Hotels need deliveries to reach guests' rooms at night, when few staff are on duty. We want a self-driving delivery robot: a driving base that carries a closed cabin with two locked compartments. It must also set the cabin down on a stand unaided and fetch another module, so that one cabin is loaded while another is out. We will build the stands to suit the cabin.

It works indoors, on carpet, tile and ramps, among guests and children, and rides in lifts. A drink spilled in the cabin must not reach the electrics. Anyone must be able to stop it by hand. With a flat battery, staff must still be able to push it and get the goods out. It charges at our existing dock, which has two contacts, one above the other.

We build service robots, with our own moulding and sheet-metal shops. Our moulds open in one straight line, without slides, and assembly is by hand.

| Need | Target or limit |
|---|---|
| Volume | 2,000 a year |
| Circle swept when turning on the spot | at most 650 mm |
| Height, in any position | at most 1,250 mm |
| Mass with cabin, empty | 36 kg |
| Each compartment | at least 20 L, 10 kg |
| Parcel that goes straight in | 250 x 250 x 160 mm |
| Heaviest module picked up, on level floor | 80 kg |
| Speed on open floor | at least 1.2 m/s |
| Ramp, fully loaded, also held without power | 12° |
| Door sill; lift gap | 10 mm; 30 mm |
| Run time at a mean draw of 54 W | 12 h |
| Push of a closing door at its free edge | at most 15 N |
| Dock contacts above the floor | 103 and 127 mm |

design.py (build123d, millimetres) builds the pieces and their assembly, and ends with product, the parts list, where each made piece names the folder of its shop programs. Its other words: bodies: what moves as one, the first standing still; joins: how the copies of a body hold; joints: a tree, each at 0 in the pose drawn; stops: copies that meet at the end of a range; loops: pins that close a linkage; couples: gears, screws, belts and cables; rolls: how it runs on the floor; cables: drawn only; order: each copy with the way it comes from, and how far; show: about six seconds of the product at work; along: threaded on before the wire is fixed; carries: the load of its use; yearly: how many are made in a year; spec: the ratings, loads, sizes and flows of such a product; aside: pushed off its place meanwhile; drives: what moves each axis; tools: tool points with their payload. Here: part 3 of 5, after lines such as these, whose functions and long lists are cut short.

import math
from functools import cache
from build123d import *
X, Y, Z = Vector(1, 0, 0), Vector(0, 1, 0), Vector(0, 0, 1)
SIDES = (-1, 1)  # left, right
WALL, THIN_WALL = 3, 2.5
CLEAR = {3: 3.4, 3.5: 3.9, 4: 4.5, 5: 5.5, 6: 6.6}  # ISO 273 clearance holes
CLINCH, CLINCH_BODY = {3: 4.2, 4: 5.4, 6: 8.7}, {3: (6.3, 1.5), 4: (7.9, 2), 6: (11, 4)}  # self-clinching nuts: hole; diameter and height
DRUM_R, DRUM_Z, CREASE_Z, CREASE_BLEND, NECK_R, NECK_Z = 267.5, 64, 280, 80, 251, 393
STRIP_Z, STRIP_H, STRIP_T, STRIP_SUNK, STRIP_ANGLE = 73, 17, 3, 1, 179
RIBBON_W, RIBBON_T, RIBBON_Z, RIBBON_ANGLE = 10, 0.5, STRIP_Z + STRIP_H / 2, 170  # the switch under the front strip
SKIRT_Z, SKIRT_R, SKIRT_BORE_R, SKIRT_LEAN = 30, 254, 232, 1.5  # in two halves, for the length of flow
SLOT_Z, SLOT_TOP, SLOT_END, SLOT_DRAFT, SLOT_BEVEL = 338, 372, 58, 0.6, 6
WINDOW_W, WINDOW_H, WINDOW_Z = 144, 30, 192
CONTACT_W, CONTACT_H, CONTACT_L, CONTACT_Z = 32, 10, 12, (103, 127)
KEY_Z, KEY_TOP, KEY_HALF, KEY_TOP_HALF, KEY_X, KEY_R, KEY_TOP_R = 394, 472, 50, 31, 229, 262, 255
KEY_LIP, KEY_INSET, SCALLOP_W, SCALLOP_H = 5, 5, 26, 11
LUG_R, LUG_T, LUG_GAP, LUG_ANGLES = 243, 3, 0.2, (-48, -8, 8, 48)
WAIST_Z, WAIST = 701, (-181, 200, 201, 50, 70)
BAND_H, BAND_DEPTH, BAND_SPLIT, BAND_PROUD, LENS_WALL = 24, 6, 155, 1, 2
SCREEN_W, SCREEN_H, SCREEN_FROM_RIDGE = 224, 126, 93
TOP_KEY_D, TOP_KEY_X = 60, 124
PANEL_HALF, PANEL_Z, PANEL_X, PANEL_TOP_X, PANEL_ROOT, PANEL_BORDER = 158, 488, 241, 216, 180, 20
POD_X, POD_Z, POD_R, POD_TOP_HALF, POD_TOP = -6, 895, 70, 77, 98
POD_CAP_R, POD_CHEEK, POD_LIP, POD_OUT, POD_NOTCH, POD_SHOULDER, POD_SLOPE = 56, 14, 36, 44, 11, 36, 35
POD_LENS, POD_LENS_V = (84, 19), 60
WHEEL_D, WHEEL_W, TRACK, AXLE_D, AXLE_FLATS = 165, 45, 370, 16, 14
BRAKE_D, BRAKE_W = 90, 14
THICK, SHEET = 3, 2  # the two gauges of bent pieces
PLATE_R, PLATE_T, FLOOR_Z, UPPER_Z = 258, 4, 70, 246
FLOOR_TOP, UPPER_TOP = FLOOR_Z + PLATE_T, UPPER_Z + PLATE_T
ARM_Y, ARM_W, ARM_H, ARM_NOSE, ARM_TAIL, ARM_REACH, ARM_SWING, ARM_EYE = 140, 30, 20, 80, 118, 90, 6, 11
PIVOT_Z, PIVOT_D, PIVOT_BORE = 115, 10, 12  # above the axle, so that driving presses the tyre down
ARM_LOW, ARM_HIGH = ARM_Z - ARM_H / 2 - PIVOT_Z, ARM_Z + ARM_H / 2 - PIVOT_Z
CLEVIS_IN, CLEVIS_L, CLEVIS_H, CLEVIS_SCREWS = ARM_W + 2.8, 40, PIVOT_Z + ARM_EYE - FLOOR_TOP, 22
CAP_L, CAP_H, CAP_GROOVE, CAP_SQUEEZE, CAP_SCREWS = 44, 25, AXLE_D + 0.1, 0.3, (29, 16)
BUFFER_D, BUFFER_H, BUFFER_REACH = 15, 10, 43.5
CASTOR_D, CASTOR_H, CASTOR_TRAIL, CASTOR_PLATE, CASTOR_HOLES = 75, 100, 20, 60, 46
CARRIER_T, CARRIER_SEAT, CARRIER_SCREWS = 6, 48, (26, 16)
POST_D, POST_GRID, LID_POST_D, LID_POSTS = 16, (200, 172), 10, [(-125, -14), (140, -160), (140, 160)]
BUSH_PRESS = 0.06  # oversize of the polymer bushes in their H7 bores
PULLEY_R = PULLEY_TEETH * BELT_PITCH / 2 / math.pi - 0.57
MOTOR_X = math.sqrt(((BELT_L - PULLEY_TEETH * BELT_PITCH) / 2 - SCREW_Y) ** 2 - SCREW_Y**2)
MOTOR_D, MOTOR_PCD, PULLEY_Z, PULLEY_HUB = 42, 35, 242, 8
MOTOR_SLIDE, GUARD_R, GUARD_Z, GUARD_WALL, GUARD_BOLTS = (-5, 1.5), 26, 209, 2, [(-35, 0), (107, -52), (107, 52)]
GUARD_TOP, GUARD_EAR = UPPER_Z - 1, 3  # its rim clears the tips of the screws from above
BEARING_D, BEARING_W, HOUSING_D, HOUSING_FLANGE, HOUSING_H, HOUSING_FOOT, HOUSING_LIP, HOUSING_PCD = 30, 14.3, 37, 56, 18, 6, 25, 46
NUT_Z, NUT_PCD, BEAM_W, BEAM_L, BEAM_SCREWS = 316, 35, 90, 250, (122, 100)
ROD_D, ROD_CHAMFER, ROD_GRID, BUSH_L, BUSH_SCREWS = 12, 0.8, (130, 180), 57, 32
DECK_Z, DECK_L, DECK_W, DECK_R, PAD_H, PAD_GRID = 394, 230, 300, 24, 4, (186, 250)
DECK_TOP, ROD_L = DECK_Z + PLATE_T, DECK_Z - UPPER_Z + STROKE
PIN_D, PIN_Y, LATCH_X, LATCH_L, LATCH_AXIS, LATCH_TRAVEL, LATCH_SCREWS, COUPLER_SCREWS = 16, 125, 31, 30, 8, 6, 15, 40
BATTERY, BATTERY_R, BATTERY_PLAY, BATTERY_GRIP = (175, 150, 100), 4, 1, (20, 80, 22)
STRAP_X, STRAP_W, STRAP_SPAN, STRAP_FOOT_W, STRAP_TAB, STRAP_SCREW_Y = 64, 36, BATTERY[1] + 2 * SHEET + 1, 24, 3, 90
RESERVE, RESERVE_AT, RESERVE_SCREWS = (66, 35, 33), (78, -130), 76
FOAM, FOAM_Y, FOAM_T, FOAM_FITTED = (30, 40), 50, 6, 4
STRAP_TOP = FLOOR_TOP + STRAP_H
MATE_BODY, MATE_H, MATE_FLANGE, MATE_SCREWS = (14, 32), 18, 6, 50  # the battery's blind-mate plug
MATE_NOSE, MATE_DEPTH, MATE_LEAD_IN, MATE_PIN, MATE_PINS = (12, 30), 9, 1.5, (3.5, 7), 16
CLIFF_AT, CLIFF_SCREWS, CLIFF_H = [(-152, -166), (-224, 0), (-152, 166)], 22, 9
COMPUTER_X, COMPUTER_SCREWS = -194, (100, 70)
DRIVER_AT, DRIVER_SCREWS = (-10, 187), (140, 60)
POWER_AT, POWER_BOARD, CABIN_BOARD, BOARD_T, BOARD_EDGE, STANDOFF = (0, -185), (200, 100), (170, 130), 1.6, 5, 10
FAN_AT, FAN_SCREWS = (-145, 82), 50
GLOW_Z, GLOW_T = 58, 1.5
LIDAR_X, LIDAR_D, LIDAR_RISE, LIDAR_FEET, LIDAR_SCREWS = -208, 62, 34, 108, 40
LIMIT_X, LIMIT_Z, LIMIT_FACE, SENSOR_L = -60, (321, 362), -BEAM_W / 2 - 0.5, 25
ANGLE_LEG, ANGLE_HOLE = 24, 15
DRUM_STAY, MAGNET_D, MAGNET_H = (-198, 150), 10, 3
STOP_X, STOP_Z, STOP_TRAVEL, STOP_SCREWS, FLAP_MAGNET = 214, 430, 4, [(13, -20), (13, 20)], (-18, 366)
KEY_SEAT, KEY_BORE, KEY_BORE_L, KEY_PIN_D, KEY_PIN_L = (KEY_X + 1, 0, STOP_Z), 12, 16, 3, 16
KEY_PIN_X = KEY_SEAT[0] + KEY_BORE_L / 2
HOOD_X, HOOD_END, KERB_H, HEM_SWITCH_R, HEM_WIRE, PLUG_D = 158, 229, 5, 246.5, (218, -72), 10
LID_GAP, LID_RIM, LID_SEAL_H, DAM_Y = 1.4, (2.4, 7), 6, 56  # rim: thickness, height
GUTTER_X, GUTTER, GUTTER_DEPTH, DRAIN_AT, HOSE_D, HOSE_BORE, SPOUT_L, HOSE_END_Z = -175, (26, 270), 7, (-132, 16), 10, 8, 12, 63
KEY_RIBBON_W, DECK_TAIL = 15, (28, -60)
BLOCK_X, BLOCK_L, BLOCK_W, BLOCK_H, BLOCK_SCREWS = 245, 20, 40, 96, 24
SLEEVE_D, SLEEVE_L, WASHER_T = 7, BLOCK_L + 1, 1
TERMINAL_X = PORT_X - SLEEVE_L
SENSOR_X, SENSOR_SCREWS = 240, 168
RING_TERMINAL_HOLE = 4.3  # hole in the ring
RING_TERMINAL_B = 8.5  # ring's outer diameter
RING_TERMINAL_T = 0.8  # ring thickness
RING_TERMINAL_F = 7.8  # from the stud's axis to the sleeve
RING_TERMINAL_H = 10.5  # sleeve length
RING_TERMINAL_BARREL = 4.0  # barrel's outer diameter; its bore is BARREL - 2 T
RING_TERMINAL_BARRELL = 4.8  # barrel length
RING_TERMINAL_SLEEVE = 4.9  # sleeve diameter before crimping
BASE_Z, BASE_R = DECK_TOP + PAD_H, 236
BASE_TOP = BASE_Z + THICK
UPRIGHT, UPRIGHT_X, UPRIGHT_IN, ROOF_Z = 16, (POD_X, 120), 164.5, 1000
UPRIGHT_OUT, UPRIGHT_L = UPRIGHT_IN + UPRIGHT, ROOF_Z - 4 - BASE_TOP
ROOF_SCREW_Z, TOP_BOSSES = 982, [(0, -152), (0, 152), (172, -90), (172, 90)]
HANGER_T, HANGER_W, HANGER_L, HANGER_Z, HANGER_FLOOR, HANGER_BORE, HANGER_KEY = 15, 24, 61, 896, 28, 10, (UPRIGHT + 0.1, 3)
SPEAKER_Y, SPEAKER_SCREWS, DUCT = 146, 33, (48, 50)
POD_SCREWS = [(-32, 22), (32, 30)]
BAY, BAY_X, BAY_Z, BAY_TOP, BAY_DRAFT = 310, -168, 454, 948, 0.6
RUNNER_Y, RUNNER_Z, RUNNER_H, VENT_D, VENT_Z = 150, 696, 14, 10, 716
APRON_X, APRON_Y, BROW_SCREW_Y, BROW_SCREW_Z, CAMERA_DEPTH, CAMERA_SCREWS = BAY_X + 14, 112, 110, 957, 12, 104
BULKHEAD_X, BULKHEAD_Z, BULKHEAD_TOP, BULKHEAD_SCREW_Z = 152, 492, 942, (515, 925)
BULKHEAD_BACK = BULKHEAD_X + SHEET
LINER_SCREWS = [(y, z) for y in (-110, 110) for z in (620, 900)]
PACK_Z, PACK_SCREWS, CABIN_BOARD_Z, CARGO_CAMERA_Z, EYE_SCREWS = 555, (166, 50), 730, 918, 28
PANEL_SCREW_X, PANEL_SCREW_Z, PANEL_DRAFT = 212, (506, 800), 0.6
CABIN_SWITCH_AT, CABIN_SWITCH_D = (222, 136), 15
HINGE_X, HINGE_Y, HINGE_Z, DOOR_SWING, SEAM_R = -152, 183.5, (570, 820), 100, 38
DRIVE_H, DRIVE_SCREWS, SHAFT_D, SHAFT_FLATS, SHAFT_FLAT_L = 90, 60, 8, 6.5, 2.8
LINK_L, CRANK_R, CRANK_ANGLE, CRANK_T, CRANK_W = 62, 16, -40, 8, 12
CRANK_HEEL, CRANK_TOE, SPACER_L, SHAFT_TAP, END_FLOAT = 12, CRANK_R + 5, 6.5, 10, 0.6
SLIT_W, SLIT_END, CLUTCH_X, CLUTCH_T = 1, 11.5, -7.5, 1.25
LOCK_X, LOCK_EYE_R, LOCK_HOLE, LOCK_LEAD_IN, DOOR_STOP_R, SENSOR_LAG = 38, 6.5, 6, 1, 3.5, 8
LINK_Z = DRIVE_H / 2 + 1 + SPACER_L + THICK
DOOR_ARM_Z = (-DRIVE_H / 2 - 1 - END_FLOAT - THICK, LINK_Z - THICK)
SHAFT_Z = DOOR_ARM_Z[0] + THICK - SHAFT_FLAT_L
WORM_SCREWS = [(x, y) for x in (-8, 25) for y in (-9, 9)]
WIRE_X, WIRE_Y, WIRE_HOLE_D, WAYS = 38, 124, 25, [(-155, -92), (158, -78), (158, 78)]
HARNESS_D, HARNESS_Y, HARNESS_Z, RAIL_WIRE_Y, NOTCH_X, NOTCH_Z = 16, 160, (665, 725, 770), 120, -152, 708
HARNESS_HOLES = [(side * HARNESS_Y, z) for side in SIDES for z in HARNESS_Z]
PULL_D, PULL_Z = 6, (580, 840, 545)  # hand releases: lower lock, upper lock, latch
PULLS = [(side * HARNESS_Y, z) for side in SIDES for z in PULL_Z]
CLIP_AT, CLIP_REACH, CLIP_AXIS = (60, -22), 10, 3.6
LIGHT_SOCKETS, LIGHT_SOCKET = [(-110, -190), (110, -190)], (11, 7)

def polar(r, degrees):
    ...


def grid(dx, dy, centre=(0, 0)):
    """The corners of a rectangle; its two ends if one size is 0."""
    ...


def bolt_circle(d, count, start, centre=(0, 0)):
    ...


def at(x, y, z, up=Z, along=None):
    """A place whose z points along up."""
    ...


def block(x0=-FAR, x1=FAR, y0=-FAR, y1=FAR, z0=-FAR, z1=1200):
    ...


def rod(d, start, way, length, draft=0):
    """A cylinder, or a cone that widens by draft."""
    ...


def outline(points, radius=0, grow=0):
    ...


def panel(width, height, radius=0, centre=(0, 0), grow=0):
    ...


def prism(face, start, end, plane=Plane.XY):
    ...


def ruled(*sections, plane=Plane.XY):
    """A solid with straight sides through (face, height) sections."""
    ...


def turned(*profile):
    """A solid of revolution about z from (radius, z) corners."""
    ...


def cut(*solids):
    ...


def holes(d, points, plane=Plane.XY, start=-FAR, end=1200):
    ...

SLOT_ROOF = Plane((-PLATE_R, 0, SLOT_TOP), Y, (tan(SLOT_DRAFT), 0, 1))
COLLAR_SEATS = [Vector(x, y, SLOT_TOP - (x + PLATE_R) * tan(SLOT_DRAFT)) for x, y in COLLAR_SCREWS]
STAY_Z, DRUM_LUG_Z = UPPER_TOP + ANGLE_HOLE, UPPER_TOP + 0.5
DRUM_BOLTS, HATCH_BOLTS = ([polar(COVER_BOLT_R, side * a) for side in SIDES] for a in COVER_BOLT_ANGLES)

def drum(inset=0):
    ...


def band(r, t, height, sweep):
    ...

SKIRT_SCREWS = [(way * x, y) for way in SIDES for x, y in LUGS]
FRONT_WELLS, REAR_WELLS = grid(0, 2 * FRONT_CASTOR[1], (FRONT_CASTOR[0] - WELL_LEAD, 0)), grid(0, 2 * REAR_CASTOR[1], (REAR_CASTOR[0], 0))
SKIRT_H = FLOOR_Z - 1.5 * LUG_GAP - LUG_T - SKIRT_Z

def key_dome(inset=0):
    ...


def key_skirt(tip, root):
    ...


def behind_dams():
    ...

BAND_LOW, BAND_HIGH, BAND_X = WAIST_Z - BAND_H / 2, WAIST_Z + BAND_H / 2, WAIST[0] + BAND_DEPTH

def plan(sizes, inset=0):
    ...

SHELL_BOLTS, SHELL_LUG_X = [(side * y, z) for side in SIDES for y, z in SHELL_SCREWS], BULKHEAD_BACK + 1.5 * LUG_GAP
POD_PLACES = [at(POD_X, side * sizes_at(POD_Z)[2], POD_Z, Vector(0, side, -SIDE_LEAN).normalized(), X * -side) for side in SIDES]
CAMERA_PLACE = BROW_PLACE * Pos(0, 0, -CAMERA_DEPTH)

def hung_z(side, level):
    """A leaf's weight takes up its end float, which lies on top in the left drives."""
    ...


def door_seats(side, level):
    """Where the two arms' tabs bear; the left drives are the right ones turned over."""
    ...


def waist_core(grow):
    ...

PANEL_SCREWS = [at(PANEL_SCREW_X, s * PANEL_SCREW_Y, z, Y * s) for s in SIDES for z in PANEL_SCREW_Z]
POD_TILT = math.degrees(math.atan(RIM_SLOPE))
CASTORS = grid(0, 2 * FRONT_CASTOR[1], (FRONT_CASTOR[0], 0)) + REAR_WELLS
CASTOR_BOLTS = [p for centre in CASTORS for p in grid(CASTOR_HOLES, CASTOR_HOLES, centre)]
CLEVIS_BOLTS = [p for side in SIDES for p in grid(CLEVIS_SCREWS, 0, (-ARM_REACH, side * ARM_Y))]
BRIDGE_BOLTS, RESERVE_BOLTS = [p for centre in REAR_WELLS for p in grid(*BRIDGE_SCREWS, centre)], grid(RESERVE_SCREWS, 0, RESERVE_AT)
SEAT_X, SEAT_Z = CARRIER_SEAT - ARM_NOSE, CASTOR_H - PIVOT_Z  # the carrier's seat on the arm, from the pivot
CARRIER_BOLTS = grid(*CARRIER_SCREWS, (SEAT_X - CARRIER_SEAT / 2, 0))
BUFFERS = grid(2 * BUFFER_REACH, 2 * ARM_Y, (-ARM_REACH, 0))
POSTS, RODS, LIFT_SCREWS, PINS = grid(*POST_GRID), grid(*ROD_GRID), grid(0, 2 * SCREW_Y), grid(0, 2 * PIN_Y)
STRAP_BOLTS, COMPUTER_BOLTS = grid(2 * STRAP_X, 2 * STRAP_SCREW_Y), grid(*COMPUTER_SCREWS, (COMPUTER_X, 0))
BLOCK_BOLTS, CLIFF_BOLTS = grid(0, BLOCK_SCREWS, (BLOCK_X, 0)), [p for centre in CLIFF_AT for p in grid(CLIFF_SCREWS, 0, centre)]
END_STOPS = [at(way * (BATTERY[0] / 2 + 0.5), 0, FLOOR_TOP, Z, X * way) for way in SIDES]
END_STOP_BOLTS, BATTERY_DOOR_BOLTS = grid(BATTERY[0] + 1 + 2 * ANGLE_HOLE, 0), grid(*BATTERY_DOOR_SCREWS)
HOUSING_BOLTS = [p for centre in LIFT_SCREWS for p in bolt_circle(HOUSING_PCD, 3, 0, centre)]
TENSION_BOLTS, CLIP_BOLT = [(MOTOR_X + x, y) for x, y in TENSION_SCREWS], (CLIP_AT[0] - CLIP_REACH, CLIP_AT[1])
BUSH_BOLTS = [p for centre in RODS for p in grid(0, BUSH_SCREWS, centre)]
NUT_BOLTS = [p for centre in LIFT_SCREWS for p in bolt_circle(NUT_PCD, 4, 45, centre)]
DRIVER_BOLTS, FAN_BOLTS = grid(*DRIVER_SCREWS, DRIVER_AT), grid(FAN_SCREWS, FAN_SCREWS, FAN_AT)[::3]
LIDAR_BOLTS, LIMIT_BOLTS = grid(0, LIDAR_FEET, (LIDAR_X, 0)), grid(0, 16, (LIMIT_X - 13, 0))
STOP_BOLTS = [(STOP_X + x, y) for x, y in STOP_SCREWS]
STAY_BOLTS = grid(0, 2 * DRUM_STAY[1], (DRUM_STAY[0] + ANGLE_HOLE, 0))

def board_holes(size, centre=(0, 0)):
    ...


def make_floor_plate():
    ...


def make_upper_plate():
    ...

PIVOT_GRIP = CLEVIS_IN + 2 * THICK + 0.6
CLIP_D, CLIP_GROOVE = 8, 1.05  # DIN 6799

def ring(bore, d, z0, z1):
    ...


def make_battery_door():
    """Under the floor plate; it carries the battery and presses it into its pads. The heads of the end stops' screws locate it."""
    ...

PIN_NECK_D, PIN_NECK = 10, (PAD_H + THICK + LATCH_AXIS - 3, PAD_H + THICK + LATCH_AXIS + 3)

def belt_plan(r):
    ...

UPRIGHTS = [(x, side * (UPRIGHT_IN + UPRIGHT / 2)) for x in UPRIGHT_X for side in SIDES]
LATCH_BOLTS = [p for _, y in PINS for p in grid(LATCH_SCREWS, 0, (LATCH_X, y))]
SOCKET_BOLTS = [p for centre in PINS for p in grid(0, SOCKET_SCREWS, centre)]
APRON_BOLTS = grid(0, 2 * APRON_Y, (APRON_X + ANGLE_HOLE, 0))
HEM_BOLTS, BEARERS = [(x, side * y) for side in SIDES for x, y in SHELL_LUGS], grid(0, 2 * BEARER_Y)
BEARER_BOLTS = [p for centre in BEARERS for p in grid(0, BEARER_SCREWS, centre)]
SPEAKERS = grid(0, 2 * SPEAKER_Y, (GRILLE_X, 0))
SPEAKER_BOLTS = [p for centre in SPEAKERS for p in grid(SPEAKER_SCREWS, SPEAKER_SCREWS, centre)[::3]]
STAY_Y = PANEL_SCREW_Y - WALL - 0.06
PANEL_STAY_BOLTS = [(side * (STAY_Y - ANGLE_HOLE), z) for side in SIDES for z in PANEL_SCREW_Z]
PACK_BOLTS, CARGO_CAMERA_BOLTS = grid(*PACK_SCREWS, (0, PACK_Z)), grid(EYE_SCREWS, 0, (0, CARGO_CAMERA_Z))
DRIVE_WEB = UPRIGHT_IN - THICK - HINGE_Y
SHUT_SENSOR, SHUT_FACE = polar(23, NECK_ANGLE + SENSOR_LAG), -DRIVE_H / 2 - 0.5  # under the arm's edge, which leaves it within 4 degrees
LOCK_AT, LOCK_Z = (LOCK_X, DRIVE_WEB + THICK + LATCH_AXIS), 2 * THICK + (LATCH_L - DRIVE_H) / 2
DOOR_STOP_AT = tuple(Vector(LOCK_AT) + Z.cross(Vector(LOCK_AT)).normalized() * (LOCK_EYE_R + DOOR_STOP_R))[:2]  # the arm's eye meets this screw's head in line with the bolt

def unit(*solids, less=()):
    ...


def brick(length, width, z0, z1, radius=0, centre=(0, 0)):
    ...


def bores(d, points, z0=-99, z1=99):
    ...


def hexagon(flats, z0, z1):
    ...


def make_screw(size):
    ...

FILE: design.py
def clinch_nut(d):
    outside, height = CLINCH_BODY[d]
    return unit(ring(d, outside, 0, height), ring(d, CLINCH[d], -0.9, 0))


def make_standoff():
    return unit(hexagon(5.5, 0, STANDOFF), rod(3, (0, 0, 0), -Z, 6), less=bores(3, [(0, 0)], STANDOFF - 6.5))


def make_hub_stator():
    """Winding, brake, encoder and hollow axle; the axle points inboard along z."""
    flats = [brick(AXLE_D, 2, 27, 70, 0, (0, side * (AXLE_FLATS / 2 + 1))) for side in SIDES]
    return unit(turned((0, -17 - BRAKE_W), (40, -17 - BRAKE_W), (40, -16), (56, -16), (56, 16), (AXLE_D / 2, 16), (AXLE_D / 2, 62), (4.5, 62), (4.5, 30), (0, 30)), less=flats)


def make_hub_wheel():
    r, w = WHEEL_D / 2, WHEEL_W / 2
    with BuildPart() as part:
        outside = [(0, -w - BRAKE_W), (BRAKE_D / 2 - 1, -w - BRAKE_W), (BRAKE_D / 2, 2 - w), (58, 2 - w), (62, -w), (r, -w), (r, w), (62, w), (58, w - 2), (AXLE_D / 2 + 0.05, w - 2)]
        add(turned(*outside, (AXLE_D / 2 + 0.05, 16.1), (56.1, 16.1), (56.1, -16.1), (40.1, -16.1), (40.1, -17.1 - BRAKE_W), (0, -17.1 - BRAKE_W)))
        fillet(part.edges().filter_by(GeomType.CIRCLE).group_by(SortBy.RADIUS)[-1], 9)
    return part.part


def make_castor_plate():
    king_pin = turned((0, -2), (14.4, -2), (18.4, -5.9), (4, -5.9), (4, -12.1), (5.8, -12.1), (3.6, -14), (0, -14))
    return unit(brick(CASTOR_PLATE, CASTOR_PLATE, -2, 0, 5), king_pin, less=bores(6.2, grid(CASTOR_HOLES, CASTOR_HOLES)))


def make_castor_fork():
    axle = CASTOR_D / 2 - CASTOR_H
    with BuildPart() as part:
        add(prism(outline([(-20, -10), (20, -10), (CASTOR_TRAIL + 9, axle - 7), (CASTOR_TRAIL - 5, axle - 7), (-20, -18)], 3), -14.5, 14.5, Plane.XZ))
        cut(block(y0=-12.5, y1=12.5, z1=-12))
        add([turned((0, -10), (20, -10), (18.4, -6), (0, -6)), rod(6, (CASTOR_TRAIL, -17, axle), Y, 34)])
        holes(8.2, [(0, 0)], start=-13)
    return part.part


def make_castor_wheel():
    r = CASTOR_D / 2
    with BuildPart() as part:
        add(turned((3.05, -12.3), (7.4, -12.3), (7.4, -5), (r - 9, -5), (r - 9, -11), (r, -11), (r, 11), (r - 9, 11), (r - 9, 5), (7.4, 5), (7.4, 12.3), (3.05, 12.3)))
        fillet(part.edges().filter_by(GeomType.CIRCLE).group_by(SortBy.RADIUS)[-1], 5)
    return part.part


def make_pivot_bush():
    return unit(ring(PIVOT_D, PIVOT_BORE + BUSH_PRESS, -10, 0), ring(PIVOT_D, 18, 0, 1))


def make_hinge_bush():
    return unit(ring(SHAFT_D, SHAFT_D + 2 + BUSH_PRESS, -5.5, 0), ring(SHAFT_D, 15, 0, 1))


def make_pivot_clip():
    return unit(ring(CLIP_D, 16, 0, 1), less=[brick(12, 6.6, 0, 1, 0, (6, 0))])


def make_buffer():
    return unit(rod(BUFFER_D, (0, 0, 0), Z, BUFFER_H), rod(4, (0, 0, 0), -Z, 6))


def make_battery():
    """Its socket is sunk in the top, and a grip in the underside, both at the protection board's end."""
    top, (grip_w, grip_l, grip_h), (pin_d, pin_l) = BATTERY[2], BATTERY_GRIP, MATE_PIN
    body, centre, floor = brick(*BATTERY[:2], 0, top), (STRAP_X, 0), top - MATE_DEPTH - 2
    socket = ruled(*((panel(*MATE_NOSE, 2, centre, 0.2 + flare), z) for flare, z in ((0, floor), (0, top - MATE_LEAD_IN), (MATE_LEAD_IN, top))))
    grip = [brick(grip_w, grip_l, 0, grip_h, 3, centre), brick(grip_w + 10, grip_l, 4, grip_h, 3, (STRAP_X + 5, 0))]
    return unit(body.fillet(BATTERY_R, body.edges()), less=[socket, *bores(pin_d, grid(0, MATE_PINS, centre), floor - pin_l, floor), *grip])


def make_battery_plug():
    """Its flange lies on z = 0."""
    tip, (pin_d, pin_l) = -SHEET - FOAM_FITTED - MATE_DEPTH, MATE_PIN
    nose = ruled(*((panel(*MATE_NOSE, 2, grow=grow), z) for grow, z in ((-MATE_LEAD_IN, tip), (0, tip + MATE_LEAD_IN), (0, -SHEET))))
    case = [brick(*MATE_BODY, -SHEET, MATE_H, 1), brick(MATE_BODY[0] + 6, MATE_SCREWS + 10, 0, MATE_FLANGE, 3)]
    return unit(*case, nose, *bores(pin_d, grid(0, MATE_PINS), tip - pin_l, tip), less=bores(3, grid(0, MATE_SCREWS)))


def make_battery_pad():
    return brick(*FOAM, -FOAM_T, 0)


def make_cliff_sensor():
    return unit(brick(14, 12, 0, CLIFF_H, 1), brick(CLIFF_SCREWS + 8, 12, 0, 2, 2), less=bores(CLEAR[3], grid(CLIFF_SCREWS, 0)) + bores(6, [(0, 0)], 0, 1))


def make_bumper_switch():
    return band(DRUM_R - STRIP_SUNK - RIBBON_T + 0.05, RIBBON_T, RIBBON_W, RIBBON_ANGLE)


def make_hem_switch():
    """Its lead leaves under a round tab, which seals the hole in the lid."""
    return unit(ring(2 * (HEM_SWITCH_R - RIBBON_W), 2 * HEM_SWITCH_R, 0, RIBBON_T), rod(2 * PLUG_D, (*HEM_WIRE, 0), Z, RIBBON_T), less=[behind_dams()])


def make_deck_switch():
    """It lies under the deck's edge, all round; its flat tail runs in over the lid's opening."""
    frame = brick(DECK_L, DECK_W, -RIBBON_T, 0, DECK_R) - prism(panel(DECK_L, DECK_W, DECK_R, grow=-RIBBON_W), -RIBBON_T, 0)
    return unit(frame, block(DECK_TAIL[0] - 4, DECK_TAIL[0] + 4, 1 - DECK_W / 2, DECK_TAIL[1] + 4, -RIBBON_T, 0))


def make_notch_switch():
    """It lies over the top and flanks of the stop key's skirt, under the edge of the shells' notch."""
    band = (key_skirt(0.35 - RIBBON_T, -0.05 - RIBBON_T) - key_skirt(0.35, -0.05)) & key_dome(1.5 * KEY_LIP)
    return unit(band, less=[key_dome(1.5 * KEY_LIP + KEY_RIBBON_W), block(z1=KEY_Z + KEY_INSET + 2)])


def make_lid_seal():
    return unit(drum(WALL) & block(z0=NECK_Z - LID_SEAL_H), less=[drum(WALL + LID_GAP), behind_dams()])


def make_drain_hose():
    return ring(HOSE_BORE, HOSE_D, HOSE_END_Z, NECK_Z - GUTTER_DEPTH - WALL)


def make_reserve_battery():
    length, width, height = RESERVE
    return unit(brick(length, width, 0, height, 4), brick(RESERVE_SCREWS + 10, 16, 0, 2, 3), less=bores(CLEAR[4], grid(RESERVE_SCREWS, 0)))


def make_contact_sleeve():
    """It is longer than the block, so that the screw clamps terminal, sleeve and contact metal to metal."""
    return ring(CLEAR[4], SLEEVE_D + BUSH_PRESS, 0, SLEEVE_L)


def make_ring_terminal_terminal():
    with BuildPart() as terminal:
        with BuildSketch():
            Circle(RING_TERMINAL_B / 2)
            with Locations((RING_TERMINAL_F / 2 - 0.1, 0)):
                Rectangle(RING_TERMINAL_F - 0.2, 0.85 * RING_TERMINAL_BARREL)  # the neck, which runs into the barrel
            Circle(RING_TERMINAL_HOLE / 2, mode=Mode.SUBTRACT)
        extrude(amount=RING_TERMINAL_T)
        with BuildSketch(Plane.YZ.offset(RING_TERMINAL_F - 0.8)):
            with Locations((0, RING_TERMINAL_BARREL / 2)):
                Circle(RING_TERMINAL_BARREL / 2)
                Circle(RING_TERMINAL_BARREL / 2 - RING_TERMINAL_T, mode=Mode.SUBTRACT)
        extrude(amount=RING_TERMINAL_BARRELL)
    return terminal.part


def make_ring_terminal_sleeve():
    with BuildPart() as sleeve:
        with BuildSketch(Plane.YZ.offset(RING_TERMINAL_F)):
            with Locations((0, RING_TERMINAL_BARREL / 2)):
                Circle(RING_TERMINAL_SLEEVE / 2)
                Circle(RING_TERMINAL_BARREL / 2 + 0.03, mode=Mode.SUBTRACT)
        extrude(amount=RING_TERMINAL_H)
        fillet(sleeve.edges().filter_by(GeomType.CIRCLE).group_by(Axis.X)[-1].sort_by(SortBy.RADIUS)[-1], 0.2)
    return sleeve.part


def make_contact_washer():
    return ring(4.3, 9, 0, WASHER_T)


def make_light_socket():
    return unit(brick(*LIGHT_SOCKET, -PLATE_T - 4, 8), brick(*(size + 4 for size in LIGHT_SOCKET), 0, 1.5), brick(LIGHT_SOCKET[0] + 1.2, 3, -PLATE_T - 1.5, -PLATE_T - 0.1))


def make_cabin_battery():
    return unit(brick(150, 72, 0, 44, 4), brick(PACK_SCREWS[0] + 12, 64, 0, 2, 3), less=bores(CLEAR[4], grid(*PACK_SCREWS)))


def make_computer():
    fins = [brick(90, 4, 42, 52, 0, (0, 8 * k)) for k in range(-5, 6)]
    sockets = [brick(16, 12, 12, 26, 0, (x, side * 48)) for x in (-24, 0, 24) for side in SIDES]
    return unit(brick(86, 100, 0, 52, 3), brick(COMPUTER_SCREWS[0] + 10, 84, 0, 2, 3), less=[*fins, *sockets, *bores(CLEAR[4], grid(*COMPUTER_SCREWS))])


def make_wheel_driver():
    return unit(brick(126, 96, 0, 31, 2), brick(150, 80, 0, 2, 3), brick(120, 12, 31, 40, 0, (0, -38)), less=bores(CLEAR[4], grid(*DRIVER_SCREWS)))


def make_fan_frame():
    frame = brick(60, 60, 0, 15, 4) - bores(57, [(0, 0)])
    return unit(frame, brick(58, 4, 0, 2.4), brick(4, 58, 0, 2.4), rod(28, (0, 0, 0), Z, 2.4), rod(20, (0, 0, 0), Z, 11), less=bores(4.3, grid(FAN_SCREWS, FAN_SCREWS)))


def make_fan_rotor():
    blades = [Rot(0, 0, k * 360 / 7) * Pos(20, 0, 8.5) * Rot(40, 0, 0) * brick(14, 14, -0.5, 0.5) for k in range(7)]
    return unit(rod(29, (0, 0, 2.6), Z, 11.6), *blades, less=bores(20.1, [(0, 0)], 0, 11.1))


def make_lidar():
    height = SLOT_TOP - 3 - UPPER_TOP - LIDAR_RISE
    return unit(brick(60, 60, 0, 48, 6), rod(LIDAR_D, (0, 0, 48), Z, height - 48, -3), less=bores(3, grid(LIDAR_SCREWS, LIDAR_SCREWS), 0, 7))


def make_rear_sensor():
    return unit(brick(110, 22, -12, 12, 3), brick(SENSOR_SCREWS + 10, 12, -2, 0, 3), less=bores(3.3, grid(SENSOR_SCREWS, 0)))


def make_lift_motor():
    return unit(turned((4.03, 2.5), (12.5, 2.5), (12.5, 0), (MOTOR_D / 2, 0), (MOTOR_D / 2, -50), (20.5, -50), (20.5, -117), (17, -117), (17, -131), (0, -131), (0, -12), (4.03, -12)), less=bores(4, bolt_circle(MOTOR_PCD, 4, 0), -8, 0))


def make_lift_motor_shaft():
    return unit(rod(8, (0, 0, -12), Z, 34), less=[block(x0=3, z0=6)])


def make_pulley():
    """HTD 5M, drawn to the tips of its teeth; its hub's end lies on z = 0."""
    r, hub = PULLEY_R, PULLEY_HUB
    return unit(turned((4, 0), (11, 0), (11, hub), (18, hub), (18, hub + 1.5), (r, hub + 1.5), (r, hub + 18), (18, hub + 18), (18, hub + 19.5), (4, hub + 19.5)), less=[rod(4, (0, 0, hub / 2), X, 12)])


def make_belt():
    with BuildPart() as part:
        extrude(belt_plan(PULLEY_R + 1.7), 15, Z)
        extrude(belt_plan(PULLEY_R), 15, Z, mode=Mode.SUBTRACT)
    return part.part


def make_lead_screw():
    """Tr16x4 with a 10 k6 journal; its shoulder lies on z = 0."""
    hub, top = PULLEY_Z - UPPER_TOP - BEARING_W, DECK_Z - 7 - UPPER_TOP - BEARING_W
    return unit(turned((0, hub - 26), (4, hub - 26), (4, hub), (5.005, hub), (5.005, 0), (8, 0), (8, top - 1), (7, top), (0, top)), less=[block(x0=3, z1=hub - 0.5)])


def make_lead_nut():
    return unit(ring(16.1, 46, -8, 0), ring(16.1, 24, 0, 22), less=bores(4, bolt_circle(NUT_PCD, 4, 45)))


def make_bearing_inner():
    return ring(10, 18, 0, BEARING_W)


def make_bearing_outer():
    return ring(18.1, BEARING_D, 0, BEARING_W)


def make_pulley_spacer():
    return ring(10.2, 15, 0, UPPER_TOP - PULLEY_Z)


def make_guide_bush():
    return unit(brick(25, 42, 0, 6, 9), rod(21, (0, 0, 0), Z, BUSH_L), less=bores(ROD_D + 0.02, [(0, 0)]) + bores(CLEAR[4], grid(0, BUSH_SCREWS)))


def make_stop_collar():
    return unit(ring(ROD_D, 22, 0, 12), less=[rod(6, (0, 0, 6), X, 12)])


def make_stop_washer():
    return ring(6.4, 18, 0, 1.6)


def make_deck_pad():
    return turned((0, 0), (10, 0), (8.4, -PAD_H), (0, -PAD_H))


def make_coupler():
    """The pin half on the deck and the pad half under the cabin, as one shape"""
    return unit(brick(24, 24, -12, PAD_H / 2, 1), brick(28, COUPLER_SCREWS + 10, 0, 1.5, 3), less=bores(CLEAR[3], grid(0, COUPLER_SCREWS)))


def make_proximity_sensor():
    return turned((0, 0), (2.5, 0), (2.5, 3 - SENSOR_L), (1.8, -SENSOR_L), (0, -SENSOR_L))


def make_sensor_nut():
    return unit(hexagon(8, 0, 2.5), less=bores(5, [(0, 0)]))


def make_stop_button():
    return unit(turned((6.05, 11), (14.5, 11), (14.5, 0), (11, 0), (11, -14), (10.5, -14), (10.5, -42), (0, -42), (0, -STOP_TRAVEL - 6), (6.05, -STOP_TRAVEL - 6)))


def make_stop_plunger():
    r, tip = KEY_BORE / 2 - 0.04, KEY_SEAT[0] + KEY_BORE_L - STOP_X
    return unit(turned((0, -6), (r, -6), (r, tip), (r - 0.5, tip + 0.3), (0, tip + 0.3)), less=[rod(KEY_PIN_D, (0, -9, KEY_PIN_X - STOP_X), Y, 18)])


def make_key_pin():
    r, half = KEY_PIN_D / 2, KEY_PIN_L / 2
    return unit(turned((r - 0.6, -half), (r - 0.3, -half), (r, 0.6 - half), (r, half - 0.6), (r - 0.3, half), (r - 0.6, half)), less=[block(x0=0, y0=-0.2, y1=0.2)])


def make_stop_nut():
    return ring(22, 29, 0, 6)


def make_main_switch():
    return unit(brick(19, 12.7, -11, 0), brick(21, 15, 0, 2), prism(outline([(-8.3, 2), (8.3, 2), (8.3, 5.1), (-8.3, 3.1)]), -5, 5, Plane.XZ), brick(7.8, 4.8, -17.1, -11))


def make_charging_socket():
    return turned((0, -13), (3.25, -13), (3.25, -8), (4, -8), (4, 0), (5, 0), (5, 2), (2.8, 2), (2.8, -7), (1, -7), (1, 0), (0, 0))


def make_cabin_switch():
    r = CABIN_SWITCH_D / 2 - 0.1
    body = turned((0, -12), (r, -12), (r, 0), (9, 0), (9, 1), (8.2, 1.8), (6, 1.8), (5, 3), (0, 3))
    return unit(body, brick(CABIN_SWITCH_D + 1, 4, -WALL - 2, -WALL - 0.1), brick(4.8, 7.8, -19, -12))


def hole_plug(d, wall):
    r = d / 2 - 0.05
    return turned((0, 0), (r - 1, 0), (r - 1, -9), (r - 0.5, -9), (r + 0.4, -wall - 0.5), (r, -wall), (r, 0), (6.5, 0), (6.5, 1.2), (0, 1.5))


def make_vent_plug():
    return hole_plug(VENT_D, THIN_WALL)


def make_lid_plug():
    return hole_plug(PLUG_D, WALL)


def grommet(d, plate):
    r, lip = d / 2, d / 2 + min(d / 10, 2)
    return turned((r - 2, -1.5), (lip, -1.5), (lip, 0), (r, 0), (r, plate), (lip, plate), (lip, plate + 1.5), (r - 2, plate + 1.5))


def make_plate_grommet():
    return grommet(WIRE_HOLE_D, PLATE_T)


def make_cabin_grommet():
    return grommet(HARNESS_D, SHEET)


def make_cable_clip():
    return unit(rod(7, (0, -5, CLIP_AXIS), Y, 10), block(-CLIP_REACH - 5, -1, -5, 5, 0, 2), less=[rod(5, (0, -5, CLIP_AXIS), Y, 10), *bores(4.3, [(-CLIP_REACH, 0)])])


def make_magnet():
    return rod(MAGNET_D, (0, 0, 0), Z, MAGNET_H)


def make_antenna():
    return brick(70, 16, 0, 1)


def make_floor_light():
    """It lies on the skirt's wall, clear of the castors."""
    wall = [(SKIRT_R - THIN_WALL - SKIRT_LEAN * z / (SKIRT_H - THIN_WALL) - 0.05, z) for z in (GLOW_Z - SKIRT_Z - 4, GLOW_Z - SKIRT_Z + 4)]
    return unit(turned(*wall, *((r - GLOW_T, z) for r, z in wall[::-1])), less=[block(x0=-5)])


def make_latch_solenoid():
    return unit(brick(LATCH_L, 16, 0, 14), less=[rod(5.1, (-LATCH_L / 2, 0, LATCH_AXIS), X, 20 + LATCH_TRAVEL), *bores(3, grid(LATCH_SCREWS, 0), 0, 4)])


def make_latch_bolt():
    return rod(5, (5, 0, LATCH_AXIS), -X, 5 + LATCH_X - PIN_NECK_D / 2)


def make_lock_bolt():
    with BuildPart() as part:
        add(make_latch_bolt())
        chamfer(part.edges().sort_by(Axis.X)[0], LOCK_LEAD_IN)
    return part.part


def make_release_pull():
    r = PULL_D / 2 - 0.05
    ferrule = turned((0, -1), (r - 1, -1), (r - 1, -7), (r - 0.5, -7), (r + 0.4, -SHEET - 0.5), (r, -SHEET), (r, 0), (4.5, 0), (4.5, 2), (2, 2), (2, 5), (0, 5))
    return unit(ferrule, at(0, 0, 13, X) * ring(16, 20, -1, 1))


def make_door_motor():
    case = [brick(46, 32, -25, 0, 2, (8.5, 0)), rod(24.4, (31.5, 0, -12.5), X, 31), rod(20, (62.5, 0, -12.5), X, 6)]
    return unit(*case, rod(10, (0, 0, 0), Z, 0.8), less=bores(6.06, [(0, 0)], -20) + bores(3, WORM_SCREWS, -5))


def make_door_motor_shaft():
    return rod(6, (0, 0, -20), Z, 34)


def make_hinge_spacer():
    return ring(SHAFT_D + 0.2, 14, 0, SPACER_L)


def make_clutch_spring():
    """Three disc springs lie in each other, pressed nearly flat."""
    return turned((2.1, 0.05), (4, 0), (4, CLUTCH_T - 0.05), (2.1, CLUTCH_T))


def make_link_screw():
    return unit(turned((0, -4), (1.5, -4), (1.5, 0), (1.98, 0), (1.98, 2.5), (3.5, 2.5), (3.5, 5), (0, 5)), less=[hexagon(2, 3.2, 5)])


def make_screen():
    """Its glass lies on z = 0, flush with the top."""
    return unit(brick(SCREEN_H, SCREEN_W, -WALL, 0, 1), brick(SCREEN_H + 14, SCREEN_W + 8, -WALL - 5, -WALL, 3), brick(80, 150, -WALL - 14, -WALL - 5, 3))


def make_top_key():
    r = TOP_KEY_D / 2
    return turned((0, -12), (r + 3, -12), (r + 3, -WALL), (r, -WALL), (r, 1.5), (r - 2, 3), (r - 4, 3), (r - 12, 2), (0, 2))


def make_speaker():
    basket = turned((0, -18), (15, -18), (15, -8), (18, 0), (0, 0))
    return unit(brick(40, 40, 0, 2, 3), basket, less=[turned((0, -4), (7, -4), (16, 2), (0, 2)), *bores(3.2, grid(SPEAKER_SCREWS, SPEAKER_SCREWS))])


def make_depth_camera():
    return unit(brick(92, 20, -14, 8, 4), brick(CAMERA_SCREWS + 10, 10, -2, 0, 3), less=bores(3.3, grid(CAMERA_SCREWS, 0)) + bores(9, [(-32, 0), (0, 0), (32, 0)], 7))


def make_camera():
    return unit(brick(EYE_SCREWS + 8, 16, -1.6, 0, 2), rod(12, (0, 0, 0), Z, 12), brick(10, 6, -6, -1.6), less=bores(3.3, grid(EYE_SCREWS, 0)))


def make_side_light():
    strip = prism(plan(WAIST, BAND_DEPTH - 2), WAIST_Z - 5, WAIST_Z + 5)
    return unit(strip, less=[waist_core(0.1), block(y0=-PANEL_HALF - 6)])


def make_front_light():
    return brick(RUNNER_Y - 22, 10, 0, 2)


def make_pod_light():
    return brick(70, 10, 0, 2)


# ---------------------------------------------------------------- where the copies stand


def on(z, points, up=Z):
    return [at(x, y, z, up) for x, y in points]


def across(x, points, up=X):
    return [at(x, y, z, up) for y, z in points]


def flanks(y, points):
    return [at(x, side * y, z, Y * side) for side in SIDES for x, z in points]


def each(places, *within):
    return [place * inner for place in places for inner in within]


FLIP = Rot(180, 0, 0)
PIVOTS = on(PIVOT_Z, grid(0, 2 * ARM_Y, (-ARM_REACH, 0)))
HUBS = [at(0, side * TRACK / 2, WHEEL_D / 2, Y * -side) for side in SIDES]
DOORS = {"lower left": (-1, 0), "upper left": (-1, 1), "lower right": (1, 0), "upper right": (1, 1)}
HINGES = [at(HINGE_X, side * HINGE_Y, HINGE_Z[level], Z * side) for side, level in DOORS.values()]
LEAVES = [at(HINGE_X, side * HINGE_Y, hung_z(side, level), Z * side) for side, level in DOORS.values()]
LOCKS = each(HINGES, at(LOCK_X, DRIVE_WEB + THICK, LOCK_Z, Y, Z))
CRANK_PLACE = Pos(LINK_L, 0, LINK_Z - CRANK_T) * Rot(0, 0, CRANK_ANGLE)
LINK_PLACE = Pos(*polar(CRANK_R, CRANK_ANGLE), LINK_Z)
CLUTCH_PLACE = CRANK_PLACE * at(CLUTCH_X, CRANK_W / 2, CRANK_T / 2, Y)
PULLEYS = on(PULLEY_Z, [*LIFT_SCREWS, (MOTOR_X, 0)], -Z)
SKIRTS = [at(0, 0, SKIRT_Z, Z, way) for way in (X, -X)]
COUPLERS = [at(0, 0, DECK_TOP), at(0, 0, BASE_Z, -Z, Y)]
LATCHES = on(BASE_TOP, [(LATCH_X, y) for _, y in PINS])
TERMINALS = [at(TERMINAL_X, 0, z, -X, -Y) for z in CONTACT_Z]
EYE_X = BAND_X + THIN_WALL + 8
ANGLES = on(UPPER_TOP, grid(0, 2 * DRUM_STAY[1], (DRUM_STAY[0], 0))) + on(BASE_TOP, grid(0, 2 * APRON_Y, (APRON_X, 0))) + END_STOPS
STAYS = [at(BULKHEAD_BACK, side * STAY_Y, z, X, Y * -side) for side in SIDES for z in PANEL_SCREW_Z]

# Every machine screw and set screw has a locking patch on its thread
SCREWS = {
    "Castor screw": ("ISO7380 M6x12", on(CASTOR_H - 2, CASTOR_BOLTS, -Z)),
    "Carrier screw": ("ISO7380 M6x16", each(PIVOTS, *on(SEAT_Z + CARRIER_T, CARRIER_BOLTS))),
    "Bridge screw": ("ISO7380 M4x10", on(FLOOR_Z, BRIDGE_BOLTS, -Z)),
    "Clevis screw": ("ISO7380 M6x12", on(FLOOR_TOP + THICK, CLEVIS_BOLTS)),
    "Axle screw": ("ISO4762 M6x40", each(PIVOTS, *on(ARM_LOW - CAP_SQUEEZE - CAP_H, grid(*CAP_SCREWS, (ARM_REACH, 0)), -Z))),
    "Post screw": ("ISO7380 M6x16", on(FLOOR_Z, POSTS, -Z) + on(UPPER_TOP, POSTS)),
    "Strap screw": ("ISO7380 M4x10", on(FLOOR_Z, STRAP_BOLTS, -Z)),
    "Battery plug screw": ("ISO7380 M3x8", on(STRAP_TOP - SHEET, grid(0, MATE_SCREWS, (STRAP_X, 0)), -Z)),
    "Battery door screw": ("ISO7380 M6x12", on(FLOOR_Z - THICK, BATTERY_DOOR_BOLTS, -Z)),
    "Reserve screw": ("ISO7380 M4x8", on(FLOOR_TOP + 2, RESERVE_BOLTS)),
    "Cliff sensor screw": ("ISO7380 M3x6", on(FLOOR_TOP + 2, CLIFF_BOLTS)),
    "Guard screw": ("ISO7380 M4x8", on(UPPER_Z - GUARD_EAR, GUARD_BOLTS, -Z)),
    "Clip screw": ("ISO7380 M4x6", on(UPPER_TOP + 2, [CLIP_BOLT])),
    "Bearer screw": ("ISO7380 M4x8", on(BASE_Z, BEARER_BOLTS, -Z)),
    "Computer screw": ("ISO7380 M4x6", on(UPPER_Z - 2, COMPUTER_BOLTS, -Z)),
    "Block screw": ("ISO7380 M4x16", on(FLOOR_Z, BLOCK_BOLTS, -Z)),
    "Contact screw": ("ISO7380 M4x30", each(TERMINALS, Pos(0, 0, RING_TERMINAL_T + WASHER_T))),

    "Housing screw": ("ISO7380 M4x10", on(UPPER_TOP + HOUSING_FOOT, HOUSING_BOLTS)),
    "Lift motor screw": ("ISO7380 M4x8", on(UPPER_Z - THICK, bolt_circle(MOTOR_PCD, 4, 0, (MOTOR_X, 0)), -Z)),
    "Tension screw": ("ISO7380 M4x8", on(UPPER_TOP, TENSION_BOLTS)),
    "Pulley screw": ("ISO4026 M4x8", each(PULLEYS, at(11, 0, PULLEY_HUB / 2, X))),
    "Bush screw": ("ISO7380 M4x10", on(UPPER_TOP + 6, BUSH_BOLTS)),
    "Nut screw": ("ISO7380 M4x10", on(NUT_Z + THICK, NUT_BOLTS)),
    "Beam screw": ("ISO7380 M4x10", on(DECK_TOP, grid(*BEAM_SCREWS))),
    "Rod screw": ("ISO7380 M6x12", on(DECK_Z - ROD_L - 1.6, RODS, -Z) + on(DECK_TOP, RODS)),
    "Collar set screw": ("ISO4026 M6x6", [at(x + ROD_D / 2 + 5.99, y, UPPER_TOP + BUSH_L + 6, X) for x, y in RODS[2:]]),
    "Pin screw": ("ISO7380 M5x10", on(DECK_Z, PINS, -Z)),
    "Coupler screw": ("ISO7380 M3x6", each(COUPLERS, *on(1.5, grid(0, COUPLER_SCREWS)))),
    "Driver screw": ("ISO7380 M4x8", on(UPPER_TOP + 2, DRIVER_BOLTS)),
    "Fan screw": ("ISO7380 M4x20", on(UPPER_TOP + 15, FAN_BOLTS)),
    "Bracket screw": ("ISO7380 M4x6", on(UPPER_TOP + SHEET, LIDAR_BOLTS + LIMIT_BOLTS)),
    "Lidar screw": ("ISO7380 M3x8", on(UPPER_TOP + LIDAR_RISE - SHEET, grid(LIDAR_SCREWS, LIDAR_SCREWS, (LIDAR_X, 0)), -Z)),
    "Stop bracket screw": ("ISO7380 M6x12", on(UPPER_TOP + THICK, STOP_BOLTS)),
    "Angle screw": ("ISO7380 M4x10", on(UPPER_Z, STAY_BOLTS, -Z) + on(BASE_Z, APRON_BOLTS, -Z) + on(FLOOR_Z, END_STOP_BOLTS, -Z)),
    "Lid post screw": ("ISO7380 M4x10", on(UPPER_Z, LID_POSTS, -Z) + on(NECK_Z, LID_POSTS)),
    "Board screw": ("ISO7380 M3x6", on(UPPER_TOP + STANDOFF + BOARD_T, board_holes(POWER_BOARD, POWER_AT)) + across(BULKHEAD_BACK + STANDOFF + BOARD_T, board_holes(CABIN_BOARD, (0, CABIN_BOARD_Z)))),
    "Front drum screw": ("TAPPING 4.2x13", across(DRUM_STAY[0] + SHEET, grid(2 * DRUM_STAY[1], 0, (0, STAY_Z)))),
    "Rear drum screw": ("ISO7380 M4x8", on(DRUM_LUG_Z + LUG_T, DRUM_BOLTS)),
    "Hatch screw": ("ISO7380 M4x8", on(DRUM_LUG_Z + LUG_T, HATCH_BOLTS)),
    "Skirt screw": ("ISO7380 M4x10", on(SKIRT_Z + SKIRT_H - THIN_WALL, SKIRT_SCREWS, -Z)),
    "Collar screw": ("TAPPING 3.5x13", [at(*seat, -SLOT_ROOF.z_dir, Y) for seat in COLLAR_SEATS]),
    "Sensor screw": ("TAPPING 2.9x9.5", across(SENSOR_X - 2, grid(SENSOR_SCREWS, 0, (0, WINDOW_Z)), -X)),
    "Upright screw": ("ISO7380 M5x12", on(BASE_Z, UPRIGHTS, -Z)),
    "Latch screw": ("ISO7380 M3x6", on(BASE_Z, LATCH_BOLTS, -Z)),
    "Socket screw": ("ISO7380 M4x16", on(BASE_Z, SOCKET_BOLTS, -Z)),
    "Lock screw": ("ISO7380 M3x6", each(LOCKS, *on(-THICK, grid(LATCH_SCREWS, 0), -Z))),
    "Door stop screw": ("ISO4762 M4x6", each(HINGES, at(*DOOR_STOP_AT, -DRIVE_H / 2, -Z))),
    "Apron screw": ("TAPPING 4.2x13", across(APRON_X + SHEET, grid(2 * APRON_Y, 0, (0, BASE_TOP + ANGLE_HOLE)))),
    "Door motor screw": ("ISO7380 M3x6", each(HINGES, *on(DRIVE_H / 2, [(LINK_L + x, y) for x, y in WORM_SCREWS]))),
    "Shaft screw": ("flanged button head screw ISO 7380-2 M4x8", each(LEAVES, at(0, 0, DOOR_ARM_Z[0], -Z), at(0, 0, LINK_Z))),
    "Crank screw": ("ISO7380 M4x12", each(LEAVES, CLUTCH_PLACE * Pos(0, 0, CLUTCH_T))),
    "Drive screw": ("ISO7380 M4x22", each(HINGES, *(at(UPRIGHT_X[0] - HINGE_X, UPRIGHT_OUT - HINGE_Y, side * DRIVE_SCREWS / 2, Y) for side in SIDES))),
    "Door screw": ("TAPPING 3.5x13", [at(*(seat + X * THICK), X) for leaf in DOORS.values() for seat in door_seats(*leaf)]),
    "Bulkhead screw": ("ISO7380 M4x12", flanks(UPRIGHT_OUT + SHEET, [(UPRIGHT_X[1], z) for z in BULKHEAD_SCREW_Z])),
    "Liner screw": ("TAPPING 3.5x9.5", across(BULKHEAD_BACK, LINER_SCREWS)),
    "Pack screw": ("ISO7380 M4x8", across(BULKHEAD_BACK + 2, PACK_BOLTS)),
    "Stay screw": ("ISO7380 M4x8", across(BULKHEAD_BACK + SHEET, PANEL_STAY_BOLTS)),
    "Cargo camera screw": ("ISO7380 M3x6", across(BULKHEAD_BACK + 1.6, CARGO_CAMERA_BOLTS)),
    "Buckle camera screw": ("TAPPING 2.9x9.5", across(EYE_X + 1.6, grid(EYE_SCREWS, 0, (0, WAIST_Z)))),
    "Depth camera screw": ("TAPPING 2.9x9.5", each([CAMERA_PLACE], *on(-2, grid(CAMERA_SCREWS, 0), -Z))),
    "Brow screw": ("TAPPING 2.9x9.5", across(BAY_X + THIN_WALL, grid(2 * BROW_SCREW_Y, 0, (0, BROW_SCREW_Z)))),
    "Rail screw": ("TAPPING 2.9x16", across(BAND_X, grid(2 * RUNNER_Y, 0, (0, RUNNER_Z)), -X)),
    "Hanger screw": ("ISO4762 M5x40", flanks(UPRIGHT_OUT + HANGER_FLOOR, [(POD_X, HANGER_Z)])),
    "Speaker screw": ("ISO7380 M3x6", on(ROOF_Z + SHEET + 2, SPEAKER_BOLTS)),
    "Top screw": ("TAPPING 4.2x13", on(ROOF_Z, TOP_BOSSES, -Z)),
    "Roof screw": ("ISO7380 M4x12", flanks(UPRIGHT_OUT + SHEET, [(x, ROOF_SCREW_Z) for x in UPRIGHT_X])),
    "Pod screw": ("TAPPING 3.5x25", [place * at(-side * u, v, -WALL, -Z) for side, place in zip(SIDES, POD_PLACES) for u, v in POD_SCREWS]),
    "Shell screw": ("ISO7380 M4x8", across(SHELL_LUG_X + LUG_T, SHELL_BOLTS)),
    "Hem screw": ("ISO7380 M4x10", on(BASE_Z - LUG_T, HEM_BOLTS, -Z)),
    "Panel screw": ("ISO7380 M3x8", PANEL_SCREWS),
}

NUTS = {  # thread, the piece that they are clinched in, places
    "Floor nut": (6, "Floor plate", on(FLOOR_Z, CLEVIS_BOLTS, -Z) + on(FLOOR_TOP, BATTERY_DOOR_BOLTS)),
    "Carrier nut": (6, "Castor carrier", on(CASTOR_H + CARRIER_T, CASTOR_BOLTS[:8])),
    "Castor nut": (6, "Castor bridge", on(CASTOR_H + THICK, CASTOR_BOLTS[8:])),
    "Bridge nut": (4, "Castor bridge", on(FLOOR_TOP + THICK, BRIDGE_BOLTS)),
    "Plate nut": (6, "Upper plate", on(UPPER_Z, STOP_BOLTS, -Z)),
    "Strap nut": (4, "Battery strap", on(FLOOR_TOP + SHEET, STRAP_BOLTS)),
    "Beam nut": (4, "Lift beam", on(DECK_Z - THICK, grid(*BEAM_SCREWS), -Z)),
    "Angle nut": (4, "Cover angle", each(ANGLES, Pos(ANGLE_HOLE, 0, SHEET))),
    "Hem nut": (4, "Cabin base", on(BASE_TOP, HEM_BOLTS)),
    "Bearer nut": (4, "Bay bearer", on(BASE_TOP + SHEET, BEARER_BOLTS)),
    "Bulkhead nut": (4, "Bulkhead", across(BULKHEAD_X, PANEL_STAY_BOLTS + PACK_BOLTS + SHELL_BOLTS, -X)),
    "Board nut": (3, "Bulkhead", across(BULKHEAD_X, board_holes(CABIN_BOARD, (0, CABIN_BOARD_Z)) + CARGO_CAMERA_BOLTS, -X)),
    "Stay nut": (3, "Panel stay", each(STAYS, at(SHEET, 0, PANEL_SCREW_X - BULKHEAD_BACK, X))),
    "Roof nut": (3, "Roof frame", on(ROOF_Z, SPEAKER_BOLTS, -Z)),
    "Drive nut": (4, "Door bracket", each(HINGES, *(at(UPRIGHT_X[0] - HINGE_X, DRIVE_WEB, side * DRIVE_SCREWS / 2, -Y) for side in SIDES))),
    "Door stop nut": (4, "Door bracket", each(HINGES, Pos(*DOOR_STOP_AT, THICK - DRIVE_H / 2))),
}

PLACES = {name: entry[-1] for name, entry in (SCREWS | NUTS).items()} | {
    "Castor plate": on(CASTOR_H, CASTORS),
    "Castor fork": on(CASTOR_H, CASTORS),
    "Castor wheel": on(CASTOR_D / 2, [(x + CASTOR_TRAIL, y) for x, y in CASTORS], Y),
    "Castor carrier": [pivot * at(0, 0, SEAT_Z + CARRIER_T / 2, Z * side) for side, pivot in zip(SIDES, PIVOTS)],
    "Castor bridge": on(FLOOR_TOP, REAR_WELLS),
    "Clevis": each(PIVOTS, Pos(0, 0, FLOOR_TOP - PIVOT_Z)),
    "Arm": PIVOTS,
    "Pivot bush": each(PIVOTS, *flanks(ARM_W / 2, [(0, 0)])),
    "Pivot pin": [pivot * at(0, side * (CLEVIS_IN / 2 + THICK), 0, Y * -side) for side, pivot in zip(SIDES, PIVOTS)],  # it draws outward, ahead of the tyre
    "Pivot clip": [pivot * at(0, -side * (PIVOT_GRIP - CLEVIS_IN / 2 - THICK), 0, Y * -side, -Z) for side, pivot in zip(SIDES, PIVOTS)],
    "Axle cap": each(PIVOTS, Pos(ARM_REACH, 0, ARM_LOW - CAP_SQUEEZE)),
    "Hub stator": HUBS,
    "Hub wheel": HUBS,
    "Buffer": on(FLOOR_TOP, BUFFERS),
    "Post": on(FLOOR_TOP, POSTS),
    "Battery strap": on(FLOOR_TOP, grid(2 * STRAP_X, 0)),
    "Battery pad": on(STRAP_TOP - SHEET, grid(2 * STRAP_X, 2 * FOAM_Y)),
    "Cliff sensor": on(FLOOR_TOP, CLIFF_AT),
    "Light socket": on(FLOOR_TOP, LIGHT_SOCKETS),
    "Charging contact": across(BLOCK_X + BLOCK_L / 2, [(0, z) for z in CONTACT_Z]),
    "Contact sleeve": across(TERMINAL_X, [(0, z) for z in CONTACT_Z]),
    "Ring terminal": TERMINALS,
    "Terminal sleeve": TERMINALS,
    "Contact washer": each(TERMINALS, Pos(0, 0, RING_TERMINAL_T)),
    "Bearing housing": on(UPPER_TOP, LIFT_SCREWS),
    "Bearing inner": on(UPPER_TOP, LIFT_SCREWS),
    "Bearing outer": on(UPPER_TOP, LIFT_SCREWS),
    "Lead screw": on(UPPER_TOP + BEARING_W, LIFT_SCREWS),
    "Lead nut": on(NUT_Z, LIFT_SCREWS),
    "Pulley spacer": on(PULLEY_Z, LIFT_SCREWS),
    "Pulley": PULLEYS,
    "Guide bush": on(UPPER_TOP, RODS),
    "Guide rod": on(DECK_Z - ROD_L, RODS),
    "Stop washer": on(DECK_Z - ROD_L, RODS, -Z),
    "Stop collar": on(UPPER_TOP + BUSH_L, RODS[2:]),
    "Locating pin": on(DECK_TOP, PINS),
    "Deck pad": on(DECK_TOP, grid(*PAD_GRID), -Z),
    "Coupler": COUPLERS,
    "Limit sensor": across(LIMIT_FACE, [(0, z) for z in LIMIT_Z]),
    "Lid post": on(UPPER_TOP, LID_POSTS),
    "Standoff": on(UPPER_TOP, board_holes(POWER_BOARD, POWER_AT)) + across(BULKHEAD_BACK, board_holes(CABIN_BOARD, (0, CABIN_BOARD_Z))),
    "Cover angle": ANGLES,
    "Magnet": across(STOP_X, [FLAP_MAGNET]),
    "Lid plug": on(NECK_Z, DRUM_BOLTS + HATCH_BOLTS),
    "Antenna": on(NECK_Z - WALL, [(60, -198), (60, 198), (-120, -60)], -Z),
    "Bumper strip": [Pos(0, 0, STRIP_Z) * Rot(0, 0, turn - STRIP_ANGLE / 2) for turn in (180, 0)],
    "Plate grommet": on(UPPER_Z, grid(2 * WIRE_X, 2 * WIRE_Y)),
    "Cabin grommet": across(BULKHEAD_X, HARNESS_HOLES),
    "Skirt": SKIRTS,
    "Floor light": SKIRTS,
    "Upright": on(BASE_TOP, UPRIGHTS),
    "Bay bearer": on(BASE_TOP, BEARERS),
    "Release pull": across(BULKHEAD_BACK, PULLS),
    "Latch solenoid": LATCHES,
    "Latch bolt": LATCHES,
    "Pin socket": on(BASE_TOP, PINS),
    "Lock solenoid": LOCKS,
    "Lock bolt": LOCKS,
    "Door bracket": HINGES,
    "Hinge bush": each(HINGES, at(0, 0, -DRIVE_H / 2, -Z), at(0, 0, DRIVE_H / 2)),
    "Hinge shaft": each(LEAVES, Pos(0, 0, SHAFT_Z)),
    "Hinge spacer": each(LEAVES, Pos(0, 0, DRIVE_H / 2 + 1)),
    "Door arm": each(LEAVES, *(Pos(0, 0, z) for z in DOOR_ARM_Z)),
    "Door motor": each(HINGES, Pos(LINK_L, 0, DRIVE_H / 2 - THICK)),
    "Door motor shaft": each(HINGES, Pos(LINK_L, 0, DRIVE_H / 2 - THICK)),
    "Crank": each(LEAVES, CRANK_PLACE),
    "Clutch spring": each(LEAVES, CLUTCH_PLACE),
    "Link": each(LEAVES, LINK_PLACE * Pos(0, 0, 0.25)),
    "Link screw": each(LEAVES, LINK_PLACE, LINK_PLACE * Pos(LINK_L, 0, 0)),
    "Door sensor": each(HINGES, at(*SHUT_SENSOR, SHUT_FACE, -Z)),
    "Sensor nut": each(HINGES, Pos(*SHUT_SENSOR, THICK - DRIVE_H / 2)) + across(LIMIT_X, [(0, z) for z in LIMIT_Z], -X),
    "Panel stay": STAYS,
    "Camera": [at(BULKHEAD_BACK, 0, CARGO_CAMERA_Z, -X), at(EYE_X, 0, WAIST_Z, -X)],
    "Hanger": [at(POD_X, side * UPRIGHT_OUT, HANGER_Z, Z * side) for side in SIDES],
    "Speaker": on(ROOF_Z + SHEET, SPEAKERS),
    "Wear pad": each(POD_PLACES, Pos(0, 0, POD_CHEEK)),
    "Pod light": [place * Pos(0, POD_LENS_V - 8, POD_CHEEK) * Rot(0, 0, -side * POD_TILT) for side, place in zip(SIDES, POD_PLACES)],
    "Side light": [Pos(0, 0, 0), Pos(0, 0, 2 * WAIST_Z) * FLIP],
    "Side diffuser": [Pos(0, 0, 0), Pos(0, 0, 2 * WAIST_Z) * FLIP],
    "Front light": across(BAND_X, grid(RUNNER_Y + 10, 0, (0, WAIST_Z)), -X),
}


def placed(name, piece=None):
    piece = piece or (clinch_nut(NUTS[name][0]) if name in NUTS else make_screw(SCREWS[name][0]))
    return [place * piece for place in PLACES[name]]


if __name__ == "__main__":
    assembly = Compound(children=[
        Pos(0, 0, FLOOR_Z) * make_floor_plate(),  # Floor plate-1
        Pos(0, 0, UPPER_Z) * make_upper_plate(),  # Upper plate-1
        Pos(0, 0, FLOOR_Z) * make_battery(),  # Battery-1
        Pos(STRAP_X, 0, STRAP_TOP) * make_battery_plug(),  # Battery plug-1
        Pos(0, 0, FLOOR_Z - THICK) * make_battery_door(),  # Battery door-1
        Pos(*RESERVE_AT, FLOOR_TOP) * make_reserve_battery(),  # Reserve battery-1
        at(COMPUTER_X, 0, UPPER_Z, -Z) * make_computer(),  # Computer-1
